**Background**

Our laboratory studies small robots that move inside liquid-filled pipes. We need a wireless, fish-like swimmer with two paddles and a tail fin as the test body for these studies. The test rig exists: a clear pipe inside a solenoid, which makes an alternating magnetic field along the pipe. Our precision workshop will build about ten swimmers a year.

**Goals**

- Swim forward along the pipe when the coil is fed with a plain sine.
- Sweep both paddles and the fin through 90 degrees, three full strokes a second, in water at 10 mT. The paddles row together.
- Start from whatever position the limbs lie in when the field comes on.
- Float neutrally in fresh water, level within 5 degrees and always the same side up. 
- Allow 0.15 g of added weight, from glue or soaking, to be trimmed out on the finished swimmer.
- Let a damaged paddle be changed without scrapping the body.

**Constraints**

- Pipe bore: 45 mm. Nothing may touch the wall at any point of a stroke while the swimmer is centred.
- Length: under 100 mm, the even part of the coil's field.
- Mass: under 8 g, so that it can be handled on the laboratory's light suspension.
- Field: along the pipe only, 10 mT peak, 0 to 80 Hz. There is no second coil.
- Environment: fresh water at room temperature, up to 1 m deep.
- Knocks against pipe fittings: up to 1 N at the root of the tail.
- The workshop does small precision machining and bench assembly. It has no moulding tools, and one technician assembles each swimmer by hand.

The designer's answer:

**What can turn a limb with so little**

The loads are tiny. At three full strokes a second I estimate 0.04 N mm on each paddle and 0.1 N mm on the tail, still to be tested. A cell and motors on board would need a sealed shaft at every limb. A lip that drags with only 0.1 N on a 0.8 mm shaft takes 0.1 × 0.4 = 0.04 N mm, a paddle's whole load. So I use the coil itself. Each limb carries a disc magnet whose axis lies square to the pipe part-way through its stroke, and the field rocks it directly. There is no gearing, shaft seal, cable or electronics.

A neodymium disc 4 mm across gives about 0.012 A m² per millimetre of thickness. The tail gets 2 mm: 0.024 × 10 mT = 0.24 N mm, and at 45 degrees 0.24 × cos 45° = 0.17, against 0.1 needed.

The paddles are harder, because their magnets face each other. To row together both must turn the same pole outward, so they repel. With 1 mm discs the centres are 8.5 mm apart, and each puts 2 × 10⁻⁷ × 0.012 / 0.0085³ = 3.9 mT on the other. With 2 mm discs the centres come to 7.5 mm and the figure to 11.4 mT, more than the coil gives. So the paddles get 1 mm discs and 0.12 N mm each. At the rear stop, 64.2 degrees, 0.12 × cos 64.2° = 0.052 remains, against 0.04.

A magnet that lies along the field can't start, so every limb needs a stop short of 90 degrees. A paddle's arm meets the front of its opening at 29 degrees forward, and its blade folds onto the body at 64.2 degrees back. That makes 93 degrees. The tail stops at 45 degrees each way.

**Forward thrust from a plain sine**

A stiff paddle that beats equally both ways mostly shuffles water. A separate flap would add a hinge to each limb. Instead, a limber 0.1 mm PET blade lies behind a 0.35 mm PET arm, and only its foot is glued. The arm is (0.35/0.1)³ = 43 times as stiff. It backs the blade on the power stroke, and on the recovery the water peels the blade away. The tail fin is 0.125 mm PET, which bends as it beats.

**Floating without a sealed hull**

A sealed hull comes to mind first. A 22 mm tube encloses over 5 cm³ of air round its fittings, which needs about 6 g of brass and brings the swimmer to some 13 g. So the body floods, and most of the lift sits where it is needed: a foam nose, and a small air chamber in the stern piece that carries the tail.

A solid nose would be too much float. Its 16 mm hollow takes out 2.4 cm³, or 2.0 g of spare lift. Filling it would cost 0.4 g of foam and 2.3 g of brass, 9.5 g in all. With the hollow, the pieces add up to 6.85 g and displace 6.86 cm³. I give 6 g as the nominal mass, but trim by the sum.

A brass weight in the chin pulls the weight about 1 mm to one side of the lift, which sets which side is up. Afloat, one side opening is at the top and lets air out while water enters by the other. The lip of the upper one is √(9.5² − 4.5²) = 8.4 mm above the axis, over the 8 mm roof of the nose's hollow, so no air is trapped there. The technician must put it in with that opening up.

Two brass M2 × 6 set screws, in the chin and the stern, are the trim. Taking both out gains 2 × (0.12 − 0.014) = 0.21 g.

The screws alone can't level a swimmer that has gained its weight at one end. So a small trim kit is to go with each. It isn't in the model yet, and none of it is fitted unless the float in water asks for it. For a heavy tail there is a foam sleeve, 7 mm across and 9 mm long, slit so that it goes over the rod between float and collar, and a brass M2 × 10 screw for the chin. For a soaked nose there are two foam strips of 3 × 3 × 10 mm, glued in the hollow at half height, one on each side, where they leave the roof free for the air. They go in through a window with its paddle out. All are cut or filed to suit. The sleeve has to come off again before the tail can be changed.

**Body and hinges**

The body is stock acrylic tube, 22 × 1.5 mm and 27 mm long, clear so that the hinges can be watched. Two windows of 16 × 9 mm let the paddles work and also flood it. Each paddle is a cedar block with its magnet, a polycarbonate sleeve and the PET strips, their feet held by a rubber band. It slides in through the window between two acrylic beads and takes a 0.8 mm copper pin. The 8.6 mm sleeve runs between bead faces 8.9 mm apart, with water as the lubricant. The pin has a hook outside and a drop of glue at its point, so freeing the point releases the paddle.

The tail hangs behind the body on a 2.5 mm polycarbonate rod and a wire yoke. A one-piece yoke would have to spring open at least 2.5 mm a side to enter the sleeve, even through the notches in its ends. With a 9.2 mm arm and 5.5 mm of cross bar bending together, that asks for 110,000 × 0.4 × 2.5 / (9.2² / 3 + 9.2 × 5.5) ≈ 1,400 MPa, more than bronze wire takes. So the yoke is two like halves, fitted from the sides and locked by a collar.

For the 1 N knock, the wire's worst case is a push along the hinge, carried by one half: 1 × 9.2 / 0.050 = 183 MPa, which hard-drawn phosphor bronze takes, as it yields at some 500 MPa. The same push gives the rod 1 × 12.7 / 0.74 = 17 MPa at the root of its slit, where polycarbonate yields near 60 MPa. A knock square to hinge and rod bends the two thin cheeks beside the slit, which rely on glue and collar to act as one, so I leave that case to a test.

Nothing is steel, since the field would pull on it.

**Making ten a year**

At ten a year no mould pays for itself, so every shape suits a lathe, a mill, a laser, a wire bender or, for the rubber bands and the trim foam, a knife. The tube is sawn and milled. The nose ring, stern float and lid are milled acrylic; all acrylic is annealed before cementing, because solvent crazes it when stressed. The foam nose is turned, then milled inside. Sleeves, beads, rod, collar and chin weight are turned. The cedar blocks are milled and varnished. Arms, blades and fin are laser-cut, and the paddle strips are bent hot. Magnets and trim screws are bought.

**Order of assembly**

The stern float comes first, since a leak found later would cost the whole body. Its lid is cemented and cured for a day, then the float lies an hour under 1 m of water. It may neither mist inside nor gain 5 mg. Epoxy holds it in the tube, so no solvent reaches the tested seams. Beads and paddles follow. The tail is built on its rod and yoke on the bench and glued into the float, where a flat clocks it. The nose ring and the weighted nose close the front. Changing the tail means freeing the collar and one half of the yoke, slower work than changing a paddle.

**Check against the brief**

- Forward swimming: to be tested. I estimate 0.9 mN from the paddles at 5 Hz.
- 90 degrees at 3 Hz and 10 mT: the paddles' travel is met, at 93 degrees. The tail's stops give just 90, so it has to beat from one to the other, and a notch cut tight would leave it short. The tolerance of notches and wire has still to be worked out. At the field's peak the torque covers the load at every stop, but the rate is to be tested. If the limber blade gives and lets a paddle swing 11 degrees further back, its torque falls to 0.031 N mm, under the full load. The arm then needs a firm rear stop of its own at 64.2 degrees.
- Starting from any position: the stops keep all limbs off their dead points. With the field off, the paddles push each other to their stops. Out of step they may need an estimated 7.4 mT, so this is to be tested.
- Neutral, level and one side up: met on paper, within an estimated 2 degrees; to be tested in water.
- Trim of 0.15 g: met on paper, but only with the trim kit, which must be drawn before release. The screws give 0.21 g of lift, but with them alone the swimmer stays level only if the extra weight lies near the middle of its tube; 0.15 g at the tail alone would tip it. At the tail's hinge, 36.5 mm behind the swimmer's centre of lift, it pulls with 0.15 × 36.5 = 5.5 g mm. The longer chin screw adds 0.07 g in water, so the rod's foam has to lift 0.15 + 0.07 = 0.22 g, and the uncut sleeve lifts 0.26 g. Together they give 0.22 × 20.3 + 0.07 × 18.9 = 5.8 g mm, a little more than is needed, and the screw is filed to suit. In a soaked nose the two strips lift 2 × 0.09 × 0.85 = 0.15 g, close to where the water's weight lies.
- Paddle change: met.
- 45 mm bore: met on paper. The paddles reach 20.8 mm from the axis. The corner of a straight fin reaches 21.6 mm at 50 degrees, with all hinge play used, which leaves 0.9 mm. A limber fin may whip past its stop and use some of that, so this is to be tested.
- Length: met, 87 mm at most against 100 mm.
- Mass: met, under 8 g: 6.85 g, or 7.1 g with 0.15 g of added weight at the tail and the trim against it.
- 1 m depth: to be tested, on each float before use.
- 1 N at the tail's root: wire and rod hold a knock along the hinge on paper. A knock square to the hinge on the slit rod, and the float's 0.7 mm floor round the rod, are to be tested.

The slender tail is the price of a light stern. It won't stand a hand's grip, so the swimmer is lifted by its tube.

design.py (build123d, millimetres) builds the pieces and their assembly, and ends with product, the parts list, where each made piece names the folder of its shop programs. Its other words: bodies: what moves as one, the first standing still; joins: how the copies of a body hold; joints: a tree, each at 0 in the pose drawn; holds_by: the pair that keeps a setting, or hand, or load; lifted: off the floor for this move; flexible: thin and springy; stops: copies that meet at the end of a range; order: each copy with the way it comes from, and how far; show: about six seconds of the product at work; in_place: wound, tied or threaded where it sits; yearly: how many are made in a year; spec: the ratings, loads, sizes and flows of such a product.

FILE: design.py
"""Wireless swimmer for liquid-filled pipes: two paddles and a tail fin, each rocked by its own magnet."""

import math

from build123d import *


# X runs from the nose tip to the tail. The body floods, and nothing in it is steel.
# The robot is drawn as it lies on the bench, on its side. Its keel is at +Y, so afloat -Y is up and the fin stands upright:
# water comes in by the right window, and the air leaves by the left one, which is then an opening of 16 x 9 in the crown
GLUE = 0.05  # play across a small glued seat
LEAD_IN = 0.3
SMALL_LEAD_IN = 0.15
SEAT_PLAY = 0.1  # across a large glued seat
KEY_FLAT = 0.4  # a flat on the keel's side of each large seat clocks its piece

NOSE_L = 16
NOSE_D = 21.5
NOSE_TIP_D = 9
NOSE_WIDEST = 12.5  # from the tip
NOSE_TIP_R = 2
NOSE_RISE = (NOSE_D - NOSE_TIP_D) / 2
NOSE_FLANK_R = (NOSE_WIDEST**2 + NOSE_RISE**2) / (2 * NOSE_RISE)
NOSE_BASE_R = NOSE_D / 2 - NOSE_FLANK_R + math.sqrt(NOSE_FLANK_R**2 - (NOSE_L - NOSE_WIDEST) ** 2)

# The nose's hollow floods. It ends in a half sphere, and its roof lies under the lip of the upper window,
# so its air runs back to that window and meets no ledge. The vent in the tip serves when the nose is up
HOLLOW_D = 16
HOLLOW_X = 9.4  # the sphere's centre
NOSE_VENT_D = 3
NOSE_SEAT_D = 18

# Trim. The keel weight takes up the nose's spare lift, and the air sealed in the rod support carries the stern.
# Flooded, the robot weighs 6.85 g and displaces 6.86 cm3, with 0.81 of air. Weight and lift both act at X 27.2, the weight 1 further to +Y.
# A brass screw in the keel weight and one in the stern are changed or filed to trim the finished robot
KEEL_TILT = 45  # its axis runs from the sphere's centre, so far from straight ahead toward +Y
KEEL_D = 9
KEEL_T = 3.1
KEEL_R = HOLLOW_D / 2 - GLUE  # of its domed face
KEEL_BACK = KEEL_R - KEEL_T  # along its axis, from the sphere's centre
KEEL_PEG_D = 4
KEEL_PEG_END = 9.5
TRIM_D = 2  # M2
TRIM_PITCH = 0.4
TRIM_L = 6
TRIM_SLOT_W = 0.3
TRIM_SLOT_DEPTH = 0.8
AFT_TRIM_Y = 7.6

# Body tube, from stock acrylic tube 22 x 1.5
TUBE_D = 22
TUBE_BORE = 19
TUBE_L = 27
SEAT_D = 20  # counterbores for the nose ring and the rod support
WINDOW_L = 16
WINDOW_W = 9
WINDOW_R = 2.5
PIN_STATION = TUBE_L / 2
PIN_OFFSET = 6  # from the body's axis
SPOT_D = 3  # flat seats round the holes for the beads
SPOT_Z = 8.9
BEAD_HOLE = 2.5
AXIS_Z = TUBE_D / 2

# Nose ring, rod support and its lid, clear acrylic
RING_T = 1
RING_SPIGOT_L = 2
SUPPORT_T = 5.2
LID_T = 0.8
CHAMBER_WALL = 1  # round the sealed air
CHAMBER_FLOOR = 0.7
CHAMBER_CORNER_R = 1.1
LEDGE = 0.4  # under the lid on rim, hub and boss; with the rebate's wall it makes the seam
HUB_D = 4.8
TRIM_BOSS_D = 4.4
ROD_KEY_L = 1  # the front of the hub's bore has a flat, which stops and clocks the rod
ROD_KEY_D = 2.7
ROD_KEY_R = 0.5  # its corners
ROD_SEAT_L = SUPPORT_T - ROD_KEY_L

# Centre rod and yoke collar
ROD_D = 2.5
ROD_L = 13  # behind the support
ROD_FRONT_L = 6.8  # ahead of the step, which stops in the support's hub
ROD_FRONT_D = 2.15
ROD_FLAT = 0.6  # from its axis; clocks the rod in the hub
SLIT_W = 0.85  # takes the yoke's tangs
SLIT_DEPTH = 5
COLLAR_D = 4.2
COLLAR_T = 1.2

# Yoke and paddle pins, wire
WIRE_D = 0.8
WIRE_HOLE = 0.9
YOKE_L = 9.2  # between the wire's centres
YOKE_W = 13.6
YOKE_R = 1.8
YOKE_REAR_R = 3
YOKE_SLANT = 2.6  # each arm runs into the tail sleeve at 45 degrees, over this width
YOKE_TIGHT_R = 1.5  # in the rod and in the sleeve
YOKE_GAP = 2.3  # between its pivots' ends
TANG_L = 3.5
HOOK_R = 1
HOOK_ANGLE = 155
HOOK_L = 3.7
BEAD_D = 2.9
BEAD_H = 0.8
BEAD_R = 0.6
BEAD_TOP = SPOT_Z + BEAD_H

# Common to the three joints. A link is drawn about its hinge: Y along the pin, X rearward, the holder below.
SLEEVE_D = 2.45
SLEEVE_BORE = 1  # the play takes up the error of the bent yoke
END_FLOAT = 0.15  # each way, between flat faces
MAGNET_D = 4
POCKET_D = 4.1
GROOVE_R = (SLEEVE_D + GLUE) / 2
GROOVE_DEPTH = 0.9
HOLDER_TOP = GROOVE_DEPTH - GROOVE_R
BAND_W = 2.5
BAND_T = 0.3
BAND_SEAM = 0.1

# Paddles
SLEEVE_L = 8.6  # passes the window upright
BEAD_SHANK_L = SPOT_Z - SLEEVE_L / 2 - END_FLOAT
PADDLE_MAGNET_T = 1  # thicker ones would push each other harder than the field can turn them
PADDLE_POCKET_FLOOR = -GROOVE_R - PADDLE_MAGNET_T
PADDLE_T = 3
PADDLE_BOTTOM = HOLDER_TOP - PADDLE_T
PADDLE_FRONT = 5.3  # the holder, ahead of the pin and behind it
PADDLE_REAR = 3.1
PADDLE_W = 6
CHANNEL_W = 4.1  # takes the feet of arm and blade
BLADE_W = 4
BLADE_T = 0.1
BLADE_L = 10  # beyond the knee
BLADE_SWEEP = 40
ARM_T = 0.35
ARM_L = 2  # beyond the knee
PADDLE_BEND_R = 0.6  # the bends, the stem and the knee are on the face where the blade lies on its arm
STEM_X = -4.9
KNEE_Z = 7
FOOT_END = -1.3
FOOT_Z = HOLDER_TOP - BLADE_T
CHANNEL_FLOOR = FOOT_Z - ARM_T
PADDLE_BAND_X = -4

# Tail
TAIL_SLEEVE_L = 10.2
WEB_T = YOKE_GAP - 2 * END_FLOAT  # between the sleeve's two bores; the pivots' ends bear on it
NOTCH_DEPTH = 1.4  # a vee in each end of the sleeve, whose flanks stop on the yoke's slanted wire
NOTCH_ANGLE = 39  # each way
SLEEVE_FLAT = 1  # from its axis; sits on the magnet, which centres and clocks the sleeve
SLEEVE_FLAT_R = 0.5  # its ends rise beside the magnet's face
SLEEVE_FLAT_L = MAGNET_D - 2 * SMALL_LEAD_IN + 2 * SLEEVE_FLAT_R
MAGNET_T = 2
TAIL_POCKET_FLOOR = -SLEEVE_FLAT - MAGNET_T
TAIL_L = 9
TAIL_W = 8.5
TAIL_T = 3.5
TAIL_BOTTOM = HOLDER_TOP - TAIL_T
TAIL_MAGNET_X = -0.5  # the holder's middle, ahead of the pin
FIN_T = 0.125
FIN_L = 16.5  # behind the band
FIN_NECK_L = 1.8
FIN_NECK_W = 6
FIN_ROOT_W = 7.8
FIN_TIP_W = 15.8
FIN_Z = TAIL_BOTTOM + BAND_T
TENON_X = TAIL_MAGNET_X + TAIL_L / 2
TENON_TOP = HOLDER_TOP - BAND_T
TENON_BOTTOM = FIN_Z + FIN_T
TAIL_BAND_H = TENON_TOP - FIN_Z

# Stations along the body
PIN_X = NOSE_L + PIN_STATION
STERN_X = NOSE_L + TUBE_L
SUPPORT_X = STERN_X - SUPPORT_T
YOKE_X = STERN_X + ROD_L - SLIT_DEPTH + TANG_L
COLLAR_X = YOKE_X - WIRE_D / 2 - GLUE - COLLAR_T
HINGE_X = YOKE_X + YOKE_L

# Strokes and pose, in degrees: paddles rearward from an upright stem, the tail downward from level
PADDLE_FORWARD = -29  # the arm's knee meets the front of the window
PADDLE_BACK = 64.2  # the blade lies on the tube
TAIL_SWING = 45  # the yoke meets a flank of the notches
RIGHT_POSE = -4
LEFT_POSE = 0
TAIL_POSE = 19

# Drive
FIELD = 10  # mT along X, a sine of 3 to 5 Hz; 3 overcome the push between the paddles' magnets, 7.4 if they are out of step
MOMENT = 0.012  # A m2 for each mm of a magnet's thickness
PADDLE_TORQUE = MOMENT * PADDLE_MAGNET_T * FIELD  # N mm, with the magnet square to the field
TAIL_TORQUE = MOMENT * MAGNET_T * FIELD


def keyed(d, play=0):
    """The outline of a seat with its flat on the keel's side, or of what fits it with that play."""
    r = (d - play) / 2
    with BuildSketch() as outline:
        Circle(r)
        with Locations((r - KEY_FLAT, 0)):
            Rectangle(d, d, align=(Align.MIN, Align.CENTER), mode=Mode.SUBTRACT)
    return outline.sketch


def keel_plane():
    """At the centre of the hollow's half sphere, with Z outward along the keel weight's axis."""
    tilt = math.radians(KEEL_TILT)
    return Plane((HOLLOW_X, 0, 0), x_dir=(0, 0, 1), z_dir=(-math.cos(tilt), math.sin(tilt), 0))


def make_nose_float():
    hollow, vent = HOLLOW_D / 2, NOSE_VENT_D / 2
    with BuildPart() as nose:
        with BuildSketch(Plane.XZ) as section:
            with BuildLine():
                flank = RadiusArc((0, NOSE_TIP_D / 2), (NOSE_L, NOSE_BASE_R), NOSE_FLANK_R)
                Polyline(flank @ 1, (NOSE_L, hollow), (HOLLOW_X, hollow))
                dome = CenterArc((HOLLOW_X, 0), hollow, 90, math.degrees(math.acos(vent / hollow)))
                Polyline(dome @ 1, (0, vent), flank @ 0)
            make_face()
            fillet(section.vertices().group_by(Axis.X)[0].sort_by(Axis.Y)[-1], NOSE_TIP_R)
        revolve(axis=Axis.X)
        extrude(Plane.YZ.offset(NOSE_L) * keyed(NOSE_SEAT_D), amount=-RING_SPIGOT_L, mode=Mode.SUBTRACT)
        chamfer(nose.faces().sort_by(Axis.X)[-1].inner_wires().edges(), LEAD_IN)
        with BuildSketch(keel_plane()):
            Circle((KEEL_PEG_D + SEAT_PLAY) / 2)
        extrude(amount=NOSE_D, mode=Mode.SUBTRACT)
    return nose.part


def keel_dome(d):
    """Where the keel weight's domed face has that diameter, along its axis."""
    return math.sqrt(KEEL_R**2 - (d / 2) ** 2)


def make_keel_weight():
    """A round button whose dome is glued into the nose's hollow. Its peg stands in the hole in the chin and sets its place.
    The trim screw runs in the peg's own axis, so the button may be turned any way, and the thread opens clear of the glue."""
    rim, peg = KEEL_D / 2, KEEL_PEG_D / 2
    with BuildPart() as keel:
        with BuildSketch(Plane.XZ):
            with BuildLine():
                dome = RadiusArc((peg, keel_dome(KEEL_PEG_D)), (rim, keel_dome(KEEL_D)), KEEL_R)
                Polyline(dome @ 1, (rim, KEEL_BACK), (0, KEEL_BACK), (0, KEEL_PEG_END), (peg, KEEL_PEG_END), dome @ 0)
            make_face()
        revolve(axis=Axis.Z)
        chamfer(keel.edges().group_by(Axis.Z)[-1], LEAD_IN)
        with Locations((0, 0, KEEL_PEG_END)):
            Hole(TRIM_D / 2)
    return keel.part


def make_trim_screw():
    """Slotted brass set screw DIN 551, M2 x 6."""
    with BuildPart() as screw:
        Cylinder(TRIM_D / 2, TRIM_L, align=(Align.CENTER, Align.CENTER, Align.MAX))
        chamfer(screw.edges().filter_by(GeomType.CIRCLE), TRIM_PITCH / 2)
        Box(TRIM_D, TRIM_SLOT_W, 2 * TRIM_SLOT_DEPTH, mode=Mode.SUBTRACT)
    return screw.part


def make_nose_ring():
    """Centres and clocks the nose on the tube."""
    with BuildPart() as ring:
        extrude(Plane.YZ * keyed(SEAT_D, SEAT_PLAY), amount=RING_T)
        extrude(Plane.YZ * keyed(NOSE_SEAT_D, SEAT_PLAY), amount=-RING_SPIGOT_L)
        chamfer(ring.edges().group_by(Axis.X)[0], SMALL_LEAD_IN)
        with Locations(Plane.YZ):
            Hole(HOLLOW_D / 2)
    return ring.part


def make_body_tube():
    with BuildPart() as tube:
        with BuildSketch(Plane.YZ):
            Circle(TUBE_D / 2)
            Circle(TUBE_BORE / 2, mode=Mode.SUBTRACT)
        extrude(amount=TUBE_L)
        for start, length in ((0, RING_T), (TUBE_L - SUPPORT_T, SUPPORT_T)):
            extrude(Plane.YZ.offset(start) * keyed(SEAT_D), amount=length, mode=Mode.SUBTRACT)
        for end in (0, -1):
            chamfer(tube.faces().sort_by(Axis.X)[end].inner_wires().edges(), LEAD_IN)
        with BuildSketch(Plane.XZ):
            with Locations((PIN_STATION, 0)):
                RectangleRounded(WINDOW_L, WINDOW_W, WINDOW_R)
        extrude(amount=TUBE_D, both=True, mode=Mode.SUBTRACT)
        pins = [(PIN_STATION, side * PIN_OFFSET) for side in (1, -1)]
        for side in (1, -1):
            with BuildSketch(Plane.XY.offset(side * SPOT_Z)):
                with Locations(*pins):
                    Circle(SPOT_D / 2)
            extrude(amount=side * TUBE_D, mode=Mode.SUBTRACT)
        with Locations(*pins):
            Hole(BEAD_HOLE / 2)
    return tube.part


def chamber_outline(wider=0):
    """The air chamber between rim, hub and the trim screw's boss; wider on all sides, the lid or its rebate."""
    with BuildSketch() as chamber:
        Circle((SEAT_D - SEAT_PLAY) / 2 - CHAMBER_WALL + wider)
        with Locations((AFT_TRIM_Y, 0)):
            Circle(TRIM_BOSS_D / 2 - wider, mode=Mode.SUBTRACT)
        fillet(chamber.vertices(), CHAMBER_CORNER_R + wider)
        Circle(HUB_D / 2 - wider, mode=Mode.SUBTRACT)
    return chamber.sketch


def make_rod_support():
    """Carries the rod, and is the stern's float: a cup with a rebate for its lid. The hub passes through the lid
    and the trim screw's boss lies beside it, so neither rod nor screw touches the lid or its seams."""
    seat = (ROD_D + GLUE) / 2
    with BuildPart() as support:
        extrude(Plane.YZ * keyed(SEAT_D, SEAT_PLAY), amount=SUPPORT_T)
        extrude(Plane.YZ * chamber_outline(LEDGE), amount=LID_T, mode=Mode.SUBTRACT)
        hub, rim = support.faces().group_by(Axis.X)[0].sort_by(SortBy.AREA)
        chamfer(hub.edges() + rim.inner_wires().edges(), SMALL_LEAD_IN)
        extrude(Plane.YZ * chamber_outline(), amount=SUPPORT_T - CHAMBER_FLOOR, mode=Mode.SUBTRACT)
        with Locations(Plane.YZ.offset(SUPPORT_T)):
            CounterSinkHole(seat, seat + LEAD_IN, ROD_SEAT_L, counter_sink_angle=90)
            with Locations((AFT_TRIM_Y, 0)):
                Hole(TRIM_D / 2)
        with BuildSketch(Plane.YZ) as key:
            Circle(ROD_KEY_D / 2)
            with Locations((0, ROD_FLAT + SEAT_PLAY / 2)):
                Rectangle(2 * ROD_D, ROD_D, align=(Align.CENTER, Align.MIN), mode=Mode.SUBTRACT)
            fillet(key.vertices().group_by(Axis.Y)[-1], ROD_KEY_R)
        extrude(amount=ROD_KEY_L, mode=Mode.SUBTRACT)
    return support.part


def lid_outline():
    return chamber_outline(LEDGE - GLUE / 2)


def make_support_lid():
    """Lies flush in the support's rebate, which centres it. Both its seams open to the front, where the cement is run in."""
    with BuildPart() as lid:
        extrude(Plane.YZ * lid_outline(), amount=LID_T)
    return lid.part


def make_centre_rod():
    with BuildPart() as rod:
        with BuildSketch(Plane.YZ):
            Circle(ROD_D / 2)
        extrude(amount=ROD_SEAT_L + ROD_L)
        with BuildSketch(Plane.YZ):
            Circle(ROD_FRONT_D / 2)
        extrude(amount=-ROD_FRONT_L)
        chamfer(rod.edges().group_by(Axis.X)[0], LEAD_IN)
        chamfer(rod.edges().group_by(Axis.X)[-1], SMALL_LEAD_IN)
        with BuildSketch(Plane.XY.offset(ROD_FLAT)):
            Rectangle(ROD_FRONT_L, ROD_D, align=(Align.MAX, Align.CENTER))
        extrude(amount=ROD_D, mode=Mode.SUBTRACT)
        with BuildSketch(Plane.YZ.offset(ROD_SEAT_L + ROD_L)):
            Rectangle(2 * ROD_D, SLIT_W)
        extrude(amount=-SLIT_DEPTH, mode=Mode.SUBTRACT)
    return rod.part


def make_yoke_collar():
    """Slides back over the yoke's tangs until it meets the cross bar, and keeps the slit shut."""
    with BuildPart() as collar:
        with BuildSketch(Plane.YZ):
            Circle(COLLAR_D / 2)
        extrude(amount=COLLAR_T)
        with Locations(Plane.YZ.offset(COLLAR_T)):
            CounterSinkHole((ROD_D + GLUE) / 2, (ROD_D + GLUE) / 2 + LEAD_IN, counter_sink_angle=90)
    return collar.part


def yoke_path():
    """Tang, cross bar, arm, slant and pivot."""
    tang, side = WIRE_D / 2, YOKE_W / 2
    with BuildLine() as path:
        FilletPolyline((-TANG_L, tang), (0, tang), (0, side), (YOKE_L - YOKE_SLANT, side), (YOKE_L, side - YOKE_SLANT), (YOKE_L, YOKE_GAP / 2),
                       radius=[YOKE_TIGHT_R, YOKE_R, YOKE_REAR_R, YOKE_TIGHT_R])
    return path.wire()


def make_yoke():
    """One of two like halves, which go into the rod's slit and the tail sleeve from the sides, so nothing is sprung open.
    Their tangs lie against each other and on the slit's floor, which centres the tail and holds it level."""
    with BuildPart() as yoke:
        with BuildSketch(Plane.YZ.offset(-TANG_L)):
            with Locations((WIRE_D / 2, 0)):
                Circle(WIRE_D / 2)
        sweep(path=yoke_path())
        chamfer([face.edge() for face in yoke.faces().filter_by(GeomType.PLANE)], SMALL_LEAD_IN)
    return yoke.part


def make_paddle_pin():
    """Straight through both beads, with a hook that lies on the outside of the tube."""
    heel = LEAD_IN - BEAD_TOP
    with BuildPart() as pin:
        with BuildLine(Plane.YZ) as path:
            Line((BEAD_TOP, 0), (heel, 0))
            hook = CenterArc((heel, HOOK_R), HOOK_R, -90, -HOOK_ANGLE)
            PolarLine(hook @ 1, HOOK_L, 180 - HOOK_ANGLE)
        with BuildSketch(Plane((0, BEAD_TOP, 0), z_dir=(0, -1, 0))):
            Circle(WIRE_D / 2)
        sweep(path=path.wire())
        chamfer([face.edge() for face in pin.faces().filter_by(GeomType.PLANE)], SMALL_LEAD_IN)
    return pin.part


def make_pin_bead():
    """Its shank passes the wall, leads the pin in, and gives the paddle's sleeve a flat end seat."""
    with BuildPart() as bead:
        with BuildSketch(Plane.YZ):
            Circle(BEAD_D / 2)
        extrude(amount=BEAD_H)
        fillet(bead.edges().group_by(Axis.X)[-1], BEAD_R)
        with BuildSketch(Plane.YZ):
            Circle((BEAD_HOLE - GLUE) / 2)
        extrude(amount=-BEAD_SHANK_L)
        chamfer(bead.edges().group_by(Axis.X)[0], SMALL_LEAD_IN)
        with Locations(Plane.YZ):
            Hole(WIRE_HOLE / 2)
        chamfer(bead.edges().filter_by(GeomType.CIRCLE).group_by(SortBy.RADIUS)[0], LEAD_IN)
    return bead.part


def make_hinge_sleeve():
    """A paddle's plain bearing on its pin, lubricated by the water."""
    with BuildPart() as sleeve:
        with BuildSketch(Plane.XZ):
            Circle(SLEEVE_D / 2)
            Circle(SLEEVE_BORE / 2, mode=Mode.SUBTRACT)
        extrude(amount=SLEEVE_L / 2, both=True)
        chamfer(sleeve.edges().filter_by(GeomType.CIRCLE).group_by(SortBy.RADIUS)[-1], SMALL_LEAD_IN)
        chamfer(sleeve.edges().filter_by(GeomType.CIRCLE).group_by(SortBy.RADIUS)[0], LEAD_IN)
    return sleeve.part


def make_tail_sleeve():
    """The tail's bearing, thrust bearing and stops in one."""
    with BuildPart() as sleeve:
        with BuildSketch(Plane.XZ):
            Circle(SLEEVE_D / 2)
        extrude(amount=TAIL_SLEEVE_L / 2, both=True)
        with BuildSketch(Plane.XZ.offset(WEB_T / 2)):
            Circle(SLEEVE_BORE / 2)
        extrude(amount=TAIL_SLEEVE_L, mode=Mode.SUBTRACT)
        chamfer(sleeve.faces().sort_by(Axis.Y)[0].inner_wires().edges(), SMALL_LEAD_IN)
        with BuildSketch(Plane.XZ.offset(TAIL_SLEEVE_L / 2)):
            with PolarLocations(SLEEVE_D / 2, 2, 180 - NOTCH_ANGLE, 2 * NOTCH_ANGLE, endpoint=True):
                Rectangle(SLEEVE_D, SLEEVE_BORE)
            with Locations((-SLEEVE_D / 2, 0)):
                Rectangle(SLEEVE_D, SLEEVE_BORE)
        extrude(amount=-NOTCH_DEPTH, mode=Mode.SUBTRACT)
        split(bisect_by=Plane.XZ)
        mirror(about=Plane.XZ)
        with BuildSketch(Plane.YZ):
            with Locations((0, -SLEEVE_FLAT)):
                RectangleRounded(SLEEVE_FLAT_L, SLEEVE_D, SLEEVE_FLAT_R, align=(Align.CENTER, Align.MAX))
        extrude(amount=SLEEVE_D, both=True, mode=Mode.SUBTRACT)
    return sleeve.part


def disc_magnet(thickness):
    """Neodymium, nickel plated, magnetised through its thickness, north toward the sleeve."""
    with BuildPart() as magnet:
        Cylinder(MAGNET_D / 2, thickness, align=(Align.CENTER, Align.CENTER, Align.MIN))
        chamfer(magnet.edges().filter_by(GeomType.CIRCLE), SMALL_LEAD_IN)
    return magnet.part


def make_magnet():
    return disc_magnet(MAGNET_T)


def make_paddle_magnet():
    return disc_magnet(PADDLE_MAGNET_T)


def magnet_and_sleeve_seats(magnet_x, floor):
    """The pocket for a disc magnet, and across it the groove for the sleeve, which shuts the magnet in.
    A holder's grain runs along the groove, so the wood doesn't swell along the glue line."""
    with BuildPart() as seats:
        with BuildSketch(Plane.XY.offset(floor)):
            with Locations((magnet_x, 0)):
                Circle(POCKET_D / 2)
        extrude(amount=-floor)
        Cylinder(GROOVE_R, TAIL_SLEEVE_L, rotation=(90, 0, 0))
    return seats.part


def make_paddle_holder():
    seats = magnet_and_sleeve_seats(0, PADDLE_POCKET_FLOOR)
    with BuildPart() as holder:
        with BuildSketch(Plane.XY.offset(PADDLE_BOTTOM)):
            with Locations((-PADDLE_FRONT, 0)):
                Rectangle(PADDLE_FRONT + PADDLE_REAR, PADDLE_W, align=(Align.MIN, Align.CENTER))
        extrude(amount=PADDLE_T)
        add(seats, mode=Mode.SUBTRACT)
        with BuildSketch(Plane.XY.offset(CHANNEL_FLOOR)):
            Rectangle(PADDLE_FRONT, CHANNEL_W, align=(Align.MAX, Align.CENTER))
        extrude(amount=ARM_T + BLADE_T, mode=Mode.SUBTRACT)
    return holder.part


def paddle_strip(length, thickness, side):
    """Foot, stem and swept end in one strip, on one side of the face that arm and blade share."""
    swept = math.radians(BLADE_SWEEP)
    tip = (STEM_X + length * math.sin(swept), KNEE_Z + length * math.cos(swept))
    with BuildPart() as strip:
        with BuildLine(Plane.XZ) as path:
            FilletPolyline((FOOT_END, FOOT_Z), (STEM_X, FOOT_Z), (STEM_X, KNEE_Z), tip, radius=PADDLE_BEND_R)
        with BuildSketch(Plane.YZ.offset(FOOT_END)):
            with Locations((0, FOOT_Z)):
                Rectangle(BLADE_W, thickness, align=(Align.CENTER, side))
        sweep(path=path.wire())
    return strip.part


def make_paddle_arm():
    """Lies ahead of the blade, backs it on the power stroke, and is the paddle's forward stop."""
    return paddle_strip(ARM_L, ARM_T, Align.MAX)


def make_paddle_blade():
    """Glued at its foot only, so on the recovery the water peels it from the arm and folds it back."""
    return paddle_strip(BLADE_L, BLADE_T, Align.MIN)


def band(width, height):
    """A strip of rubber tape wrapped once round a section, its ends butted underneath."""
    with BuildPart() as wrap:
        with BuildSketch(Plane.YZ):
            with Locations((0, height / 2)):
                RectangleRounded(width + 2 * BAND_T, height + 2 * BAND_T, 2 * BAND_T)
                RectangleRounded(width, height, BAND_T, mode=Mode.SUBTRACT)
            Rectangle(BAND_SEAM, 3 * BAND_T, mode=Mode.SUBTRACT)
        extrude(amount=BAND_W)
    return wrap.part


def make_paddle_band():
    return band(PADDLE_W, PADDLE_T)


def make_tail_band():
    return band(TAIL_W, TAIL_BAND_H)


def make_tail_holder():
    seats = magnet_and_sleeve_seats(TAIL_MAGNET_X, TAIL_POCKET_FLOOR)
    with BuildPart() as holder:
        with BuildSketch(Plane.XY.offset(TAIL_BOTTOM)):
            with Locations((TAIL_MAGNET_X, 0)):
                Rectangle(TAIL_L, TAIL_W)
        extrude(amount=TAIL_T)
        with BuildSketch(Plane.YZ.offset(TENON_X)):  # tenon under the band
            with Locations((0, TENON_BOTTOM)):
                Rectangle(TAIL_W, TENON_TOP - TENON_BOTTOM, align=(Align.CENTER, Align.MIN))
        extrude(amount=BAND_W)
        add(seats, mode=Mode.SUBTRACT)
    return holder.part


def fin_outline():
    neck, tip = BAND_W + FIN_NECK_L, BAND_W + FIN_L
    half = [(0, FIN_NECK_W / 2), (neck, FIN_NECK_W / 2), (neck, FIN_ROOT_W / 2), (tip, FIN_TIP_W / 2)]
    return [(x, -y) for x, y in half] + half[::-1]


def make_tail_fin():
    """A film that bends as it beats, and so pushes the water rearward."""
    with BuildPart() as fin:
        with BuildSketch():
            Polygon(*fin_outline(), align=None)
        extrude(amount=FIN_T)
    return fin.part


def pin_place(side):
    """The right (1) or left (-1) paddle's pin, with Z outward. The left paddle is the right one turned over."""
    return Pos(PIN_X, 0, AXIS_Z) * Rot(-90 * side, 0, 0) * Pos(0, 0, PIN_OFFSET)


if __name__ == "__main__":
    pins = [pin_place(1), pin_place(-1)]
    paddles = [pins[0] * Rot(0, RIGHT_POSE, 0), pins[1] * Rot(0, LEFT_POSE, 0)]
    tail = Pos(HINGE_X, 0, AXIS_Z) * Rot(0, TAIL_POSE, 0)
    keel = Pos(0, 0, AXIS_Z) * keel_plane().location
    pin, bead, sleeve, magnet = make_paddle_pin(), make_pin_bead(), make_hinge_sleeve(), make_paddle_magnet()
    holder, arm, blade, paddle_band = make_paddle_holder(), make_paddle_arm(), make_paddle_blade(), make_paddle_band()
    yoke, trim_screw = make_yoke(), make_trim_screw()
    assembly = Compound(children=[
        Pos(NOSE_L, 0, AXIS_Z) * make_body_tube(),  # Body tube-1
        Pos(0, 0, AXIS_Z) * make_nose_float(),  # Nose float-1
        keel * make_keel_weight(),  # Keel weight-1
        keel * Pos(0, 0, KEEL_PEG_END) * trim_screw,  # Trim screw-1
        Pos(STERN_X, AFT_TRIM_Y, AXIS_Z) * Rot(0, 90, 0) * trim_screw,  # Trim screw-2
        Pos(NOSE_L, 0, AXIS_Z) * make_nose_ring(),  # Nose ring-1
        Pos(SUPPORT_X, 0, AXIS_Z) * make_rod_support(),  # Rod support-1
        Pos(SUPPORT_X, 0, AXIS_Z) * make_support_lid(),  # Support lid-1
        Pos(SUPPORT_X + ROD_KEY_L, 0, AXIS_Z) * make_centre_rod(),  # Centre rod-1
        Pos(COLLAR_X, 0, AXIS_Z) * make_yoke_collar(),  # Yoke collar-1
        *[Pos(YOKE_X, 0, AXIS_Z) * Rot(turn, 0, 0) * yoke for turn in (0, 180)],  # Yoke
        *[place * pin for place in pins],  # Paddle pin
        *[place * Rot(0, 0, turn) * Pos(SPOT_Z, 0, 0) * bead for turn in (90, -90) for place in pins],  # Pin bead
        *[place * sleeve for place in paddles],  # Hinge sleeve
        *[place * Pos(0, 0, PADDLE_POCKET_FLOOR) * magnet for place in paddles],  # Paddle magnet
        *[place * holder for place in paddles],  # Paddle holder
        *[place * arm for place in paddles],  # Paddle arm
        *[place * blade for place in paddles],  # Paddle blade
        *[place * Pos(PADDLE_BAND_X, 0, PADDLE_BOTTOM) * paddle_band for place in paddles],  # Paddle band
        tail * make_tail_holder(),  # Tail holder-1
        tail * make_tail_sleeve(),  # Tail sleeve-1
        tail * Pos(TAIL_MAGNET_X, 0, TAIL_POCKET_FLOOR) * make_magnet(),  # Magnet-1
        tail * Pos(TENON_X, 0, FIN_Z) * make_tail_fin(),  # Tail fin-1
        tail * Pos(TENON_X, 0, FIN_Z) * make_tail_band(),  # Tail band-1
    ])

YELLOW = "#e9e07f plastic"
PADDLES = [("right paddle", 1, 1, RIGHT_POSE), ("left paddle", 2, -1, LEFT_POSE)]  # name, copy, side, pose
TAIL_UP = [math.sin(math.radians(TAIL_POSE)), 0, math.cos(math.radians(TAIL_POSE))]
KEEL_OUT = list(keel_plane().z_dir)
TAIL_PIECES = ["Magnet-1", "Tail sleeve-1", "Tail fin-1", "Tail band-1"]
PADDLE_PIECES = ["Paddle magnet", "Paddle arm", "Hinge sleeve", "Paddle band"]  # glued to the holder


def paddle_steps(name, n, side, pose):
    """A paddle is built aside, slides straight through its window between its two beads, and takes its pin."""
    outward, swept = ([math.sin(math.radians(angle)), side * math.cos(math.radians(angle)), 0] for angle in (pose, pose + BLADE_SWEEP))
    return [
        {"put": [f"Pin bead-{n}"], "from": [0, 0, -side], "travel": 8},
        {"put": [f"Pin bead-{n + 2}"], "from": [0, 0, side], "travel": 8},
        {"group": name, "steps": [
            {"put": [f"Paddle holder-{n}"]},
            {"put": [f"Paddle magnet-{n}"], "from": outward, "travel": 6},
            {"put": [f"Paddle arm-{n}"], "from": outward, "travel": 6},
            {"put": [f"Paddle blade-{n}"], "from": swept, "travel": 6},
            {"put": [f"Hinge sleeve-{n}"], "from": outward, "travel": 6},
            {"put": [f"Paddle band-{n}"], "in_place": "wound"}]},
        {"put": [f"@{name}"], "from": [0, side, 0], "travel": 15},
        {"put": [f"Paddle pin-{n}"], "from": [0, 0, side], "travel": 25}]


def half_wave(paddle_angle, tail_angle, seconds):
    """One sign of the field swings all three links at once."""
    return {"move": {**{name: paddle_angle - pose for name, _, _, pose in PADDLES}, "tail": tail_angle - TAIL_POSE}, "seconds": seconds}


product = {
    "name": "Paddle-and-fin swimming microrobot",
    "yearly": 10,
    "pieces": {
        "Body tube": {"folder": "body_tube", "material": "acrylic", "finish": "clear"},
        "Nose float": {"folder": "nose_float", "material": "foam", "finish": "white foam"},
        "Keel weight": {"folder": "keel_weight", "material": "brass C360", "finish": "brass",
                        "threads": [{"male": False, "d": TRIM_D, "pitch": TRIM_PITCH, "from": [0, 0, KEEL_PEG_END], "to": [0, 0, KEEL_BACK]}]},
        "Trim screw": {"bought": "slotted brass set screw DIN 551 M2 x 6", "material": "brass C360", "finish": "brass", "grams": 0.12,
                       "threads": [{"male": True, "d": TRIM_D, "pitch": TRIM_PITCH, "from": [0, 0, 0], "to": [0, 0, -TRIM_L]}]},
        "Nose ring": {"folder": "nose_ring", "material": "acrylic", "finish": "clear"},
        "Rod support": {"folder": "rod_support", "material": "acrylic", "finish": "clear"},
        "Support lid": {"folder": "support_lid", "material": "acrylic", "finish": "clear"},
        "Centre rod": {"folder": "centre_rod", "material": "PC", "finish": YELLOW},
        "Yoke collar": {"folder": "yoke_collar", "material": "PC", "finish": YELLOW},
        "Yoke": {"folder": "yoke", "material": "phosphor bronze", "finish": "phosphor bronze"},
        "Paddle pin": {"folder": "paddle_pin", "material": "copper", "finish": "copper"},
        "Pin bead": {"folder": "pin_bead", "material": "acrylic", "finish": "clear"},
        "Hinge sleeve": {"folder": "hinge_sleeve", "material": "PC", "finish": YELLOW},
        "Tail sleeve": {"folder": "tail_sleeve", "material": "PC", "finish": YELLOW},
        "Magnet": {"bought": "MAGNET 4x2"},
        "Paddle magnet": {"bought": "MAGNET 4x1"},
        "Paddle holder": {"folder": "paddle_holder", "material": "cedar", "finish": "pine"},
        "Paddle band": {"folder": "paddle_band", "material": "rubber EPDM", "finish": "black rubber"},
        "Tail holder": {"folder": "tail_holder", "material": "cedar", "finish": "pine"},
        "Tail band": {"folder": "tail_band", "material": "rubber EPDM", "finish": "black rubber"},
        "Paddle arm": {"folder": "paddle_arm", "material": "PET", "finish": "clear"},
        "Paddle blade": {"folder": "paddle_blade", "material": "PET", "finish": "clear", "flexible": True},
        "Tail fin": {"folder": "tail_fin", "material": "PET", "finish": "#0a80ae plastic", "flexible": True},
    },
    "bodies": {
        "body": ["Body tube-1"],
        **{name: [f"{piece}-{n}" for piece in ("Paddle holder", "Paddle blade", *PADDLE_PIECES)] for name, n, _, _ in PADDLES},
        "tail": ["Tail holder-1", *TAIL_PIECES],
    },
    # Acrylic is annealed, then cemented to acrylic. All other glue is a waterproof epoxy, which spares the foam and seals the wood
    # where it isn't varnished. Epoxy also holds the stern's float in the tube, so that no solvent gets to its tested seams.
    # The bands stick by their own adhesive, and a drop of varnish locks each trim screw.
    "joins": [
        ["Nose ring-1", "Body tube-1", "glue"],
        ["Nose float-1", "Nose ring-1", "glue"],
        ["Keel weight-1", "Nose float-1", "glue"],
        ["Support lid-1", "Rod support-1", "glue"],
        ["Rod support-1", "Body tube-1", "glue"],
        ["Centre rod-1", "Rod support-1", "glue"],
        ["Yoke collar-1", "Centre rod-1", "glue"],
        *[[f"Yoke-{n}", "Centre rod-1", "glue"] for n in (1, 2)],
        *[[f"Pin bead-{n}", "Body tube-1", "glue"] for n in (1, 2, 3, 4)],
        # Only a pin's point is glued, from outside, so no glue gets near the bearing.
        *[[f"Pin bead-{n}", f"Paddle pin-{n}", "glue"] for n in (1, 2)],
        *[[f"{piece}-{n}", f"Paddle holder-{n}", "glue"] for n in (1, 2) for piece in PADDLE_PIECES],
        *[[f"Paddle blade-{n}", f"Paddle arm-{n}", "glue"] for n in (1, 2)],
        *[[copy, "Tail holder-1", "glue"] for copy in TAIL_PIECES],
    ],
    # The robot carries no motor, supply, board, sensor or cable. A solenoid round the pipe, which is the laboratory's,
    # makes an alternating field along X; cutting its current stops the robot. Each link's magnet follows that field
    # like a galvanometer's needle and turns its link directly. At 3 Hz all three links beat from stop to stop, and the paddles
    # still do at 5 Hz, where they push with 0.9 mN. The fin swims best near 20 Hz, with a stroke of 4 mm.
    "joints": [
        *[{"name": name, "type": "hinge", "on": "body", "moves": name, "at": [PIN_X, side * PIN_OFFSET, AXIS_Z], "axis": [0, 0, -side],
           "range": [PADDLE_FORWARD - pose, PADDLE_BACK - pose], "holds_by": "load"} for name, _, side, pose in PADDLES],
        {"name": "tail", "type": "hinge", "on": "body", "moves": "tail", "at": [HINGE_X, 0, AXIS_Z], "axis": [0, 1, 0],
         "range": [-TAIL_SWING - TAIL_POSE, TAIL_SWING - TAIL_POSE], "holds_by": "load", "lifted": True},  # it beats while afloat
    ],
    "stops": [{"joint": name, "at": angle - pose, "between": [f"{piece}-{n}", "Body tube-1"]}
              for name, n, _, pose in PADDLES for piece, angle in (("Paddle arm", PADDLE_FORWARD), ("Paddle blade", PADDLE_BACK))]
    + [{"joint": "tail", "at": angle - TAIL_POSE, "between": ["Tail sleeve-1", "Yoke-1"]} for angle in (-TAIL_SWING, TAIL_SWING)],
    "order": [
        {"put": ["Body tube-1"]},
        # The float is closed on the bench, under a weight, and cures for a day. It goes into the tube only once it has lain
        # an hour under 1 m of water and has neither misted inside nor gained 5 mg; a leaky one is cemented again or made anew.
        {"group": "float", "steps": [
            {"put": ["Rod support-1"]},
            {"put": ["Support lid-1"], "from": [-1, 0, 0], "travel": 4}]},
        {"put": ["@float"], "from": [1, 0, 0], "travel": 10},
        {"put": ["Trim screw-2"], "from": [1, 0, 0], "travel": 8},
        *[step for paddle in PADDLES for step in paddle_steps(*paddle)],
        {"group": "tail", "steps": [
            {"put": ["Tail holder-1"]},
            {"put": ["Magnet-1"], "from": TAIL_UP, "travel": 6},
            {"put": ["Tail sleeve-1"], "from": TAIL_UP, "travel": 6},
            {"put": ["Tail fin-1"], "from": [-v for v in TAIL_UP], "travel": 6},
            {"put": ["Tail band-1"], "in_place": "wound"}]},
        {"group": "stern", "steps": [
            {"put": ["Centre rod-1"]},
            {"put": ["Yoke-1"], "from": [0, 1, 0], "travel": 6},
            {"put": ["@tail"], "from": [0, -1, 0], "travel": 16},
            {"put": ["Yoke-2"], "from": [0, -1, 0], "travel": 8},
            {"put": ["Yoke collar-1"], "from": [-1, 0, 0], "travel": 25}]},
        {"put": ["@stern"], "from": [1, 0, 0], "travel": 15},
        {"put": ["Nose ring-1"], "from": [-1, 0, 0], "travel": 8},
        {"group": "nose", "steps": [
            {"put": ["Nose float-1"]},
            # Only the dome is glued, and the screw goes in after the cure.
            {"put": ["Keel weight-1"], "path": [[-3 * v for v in KEEL_OUT], [16, 0, 0]]},
            {"put": ["Trim screw-1"], "from": KEEL_OUT, "travel": 8}]},
        {"put": ["@nose"], "from": [-1, 0, 0], "travel": 10},
    ],
    "show": [step for _ in range(4) for step in (half_wave(-26, -42, 0.75), half_wave(61, 42, 0.75))],
    "spec": {
        "grams": 6,
        "size": [85, 41, 22],
        # N mm at three full strokes a second: the water, and on the paddles the push between their two magnets.
        "work": [{"drive": joint, "by": "motor", "out": joint, "travel": 90, "newtons": load, "rated": rated}
                 for joint, load, rated in (("right paddle", 0.04, PADDLE_TORQUE), ("left paddle", 0.04, PADDLE_TORQUE), ("tail", 0.1, TAIL_TORQUE))],
    },
}
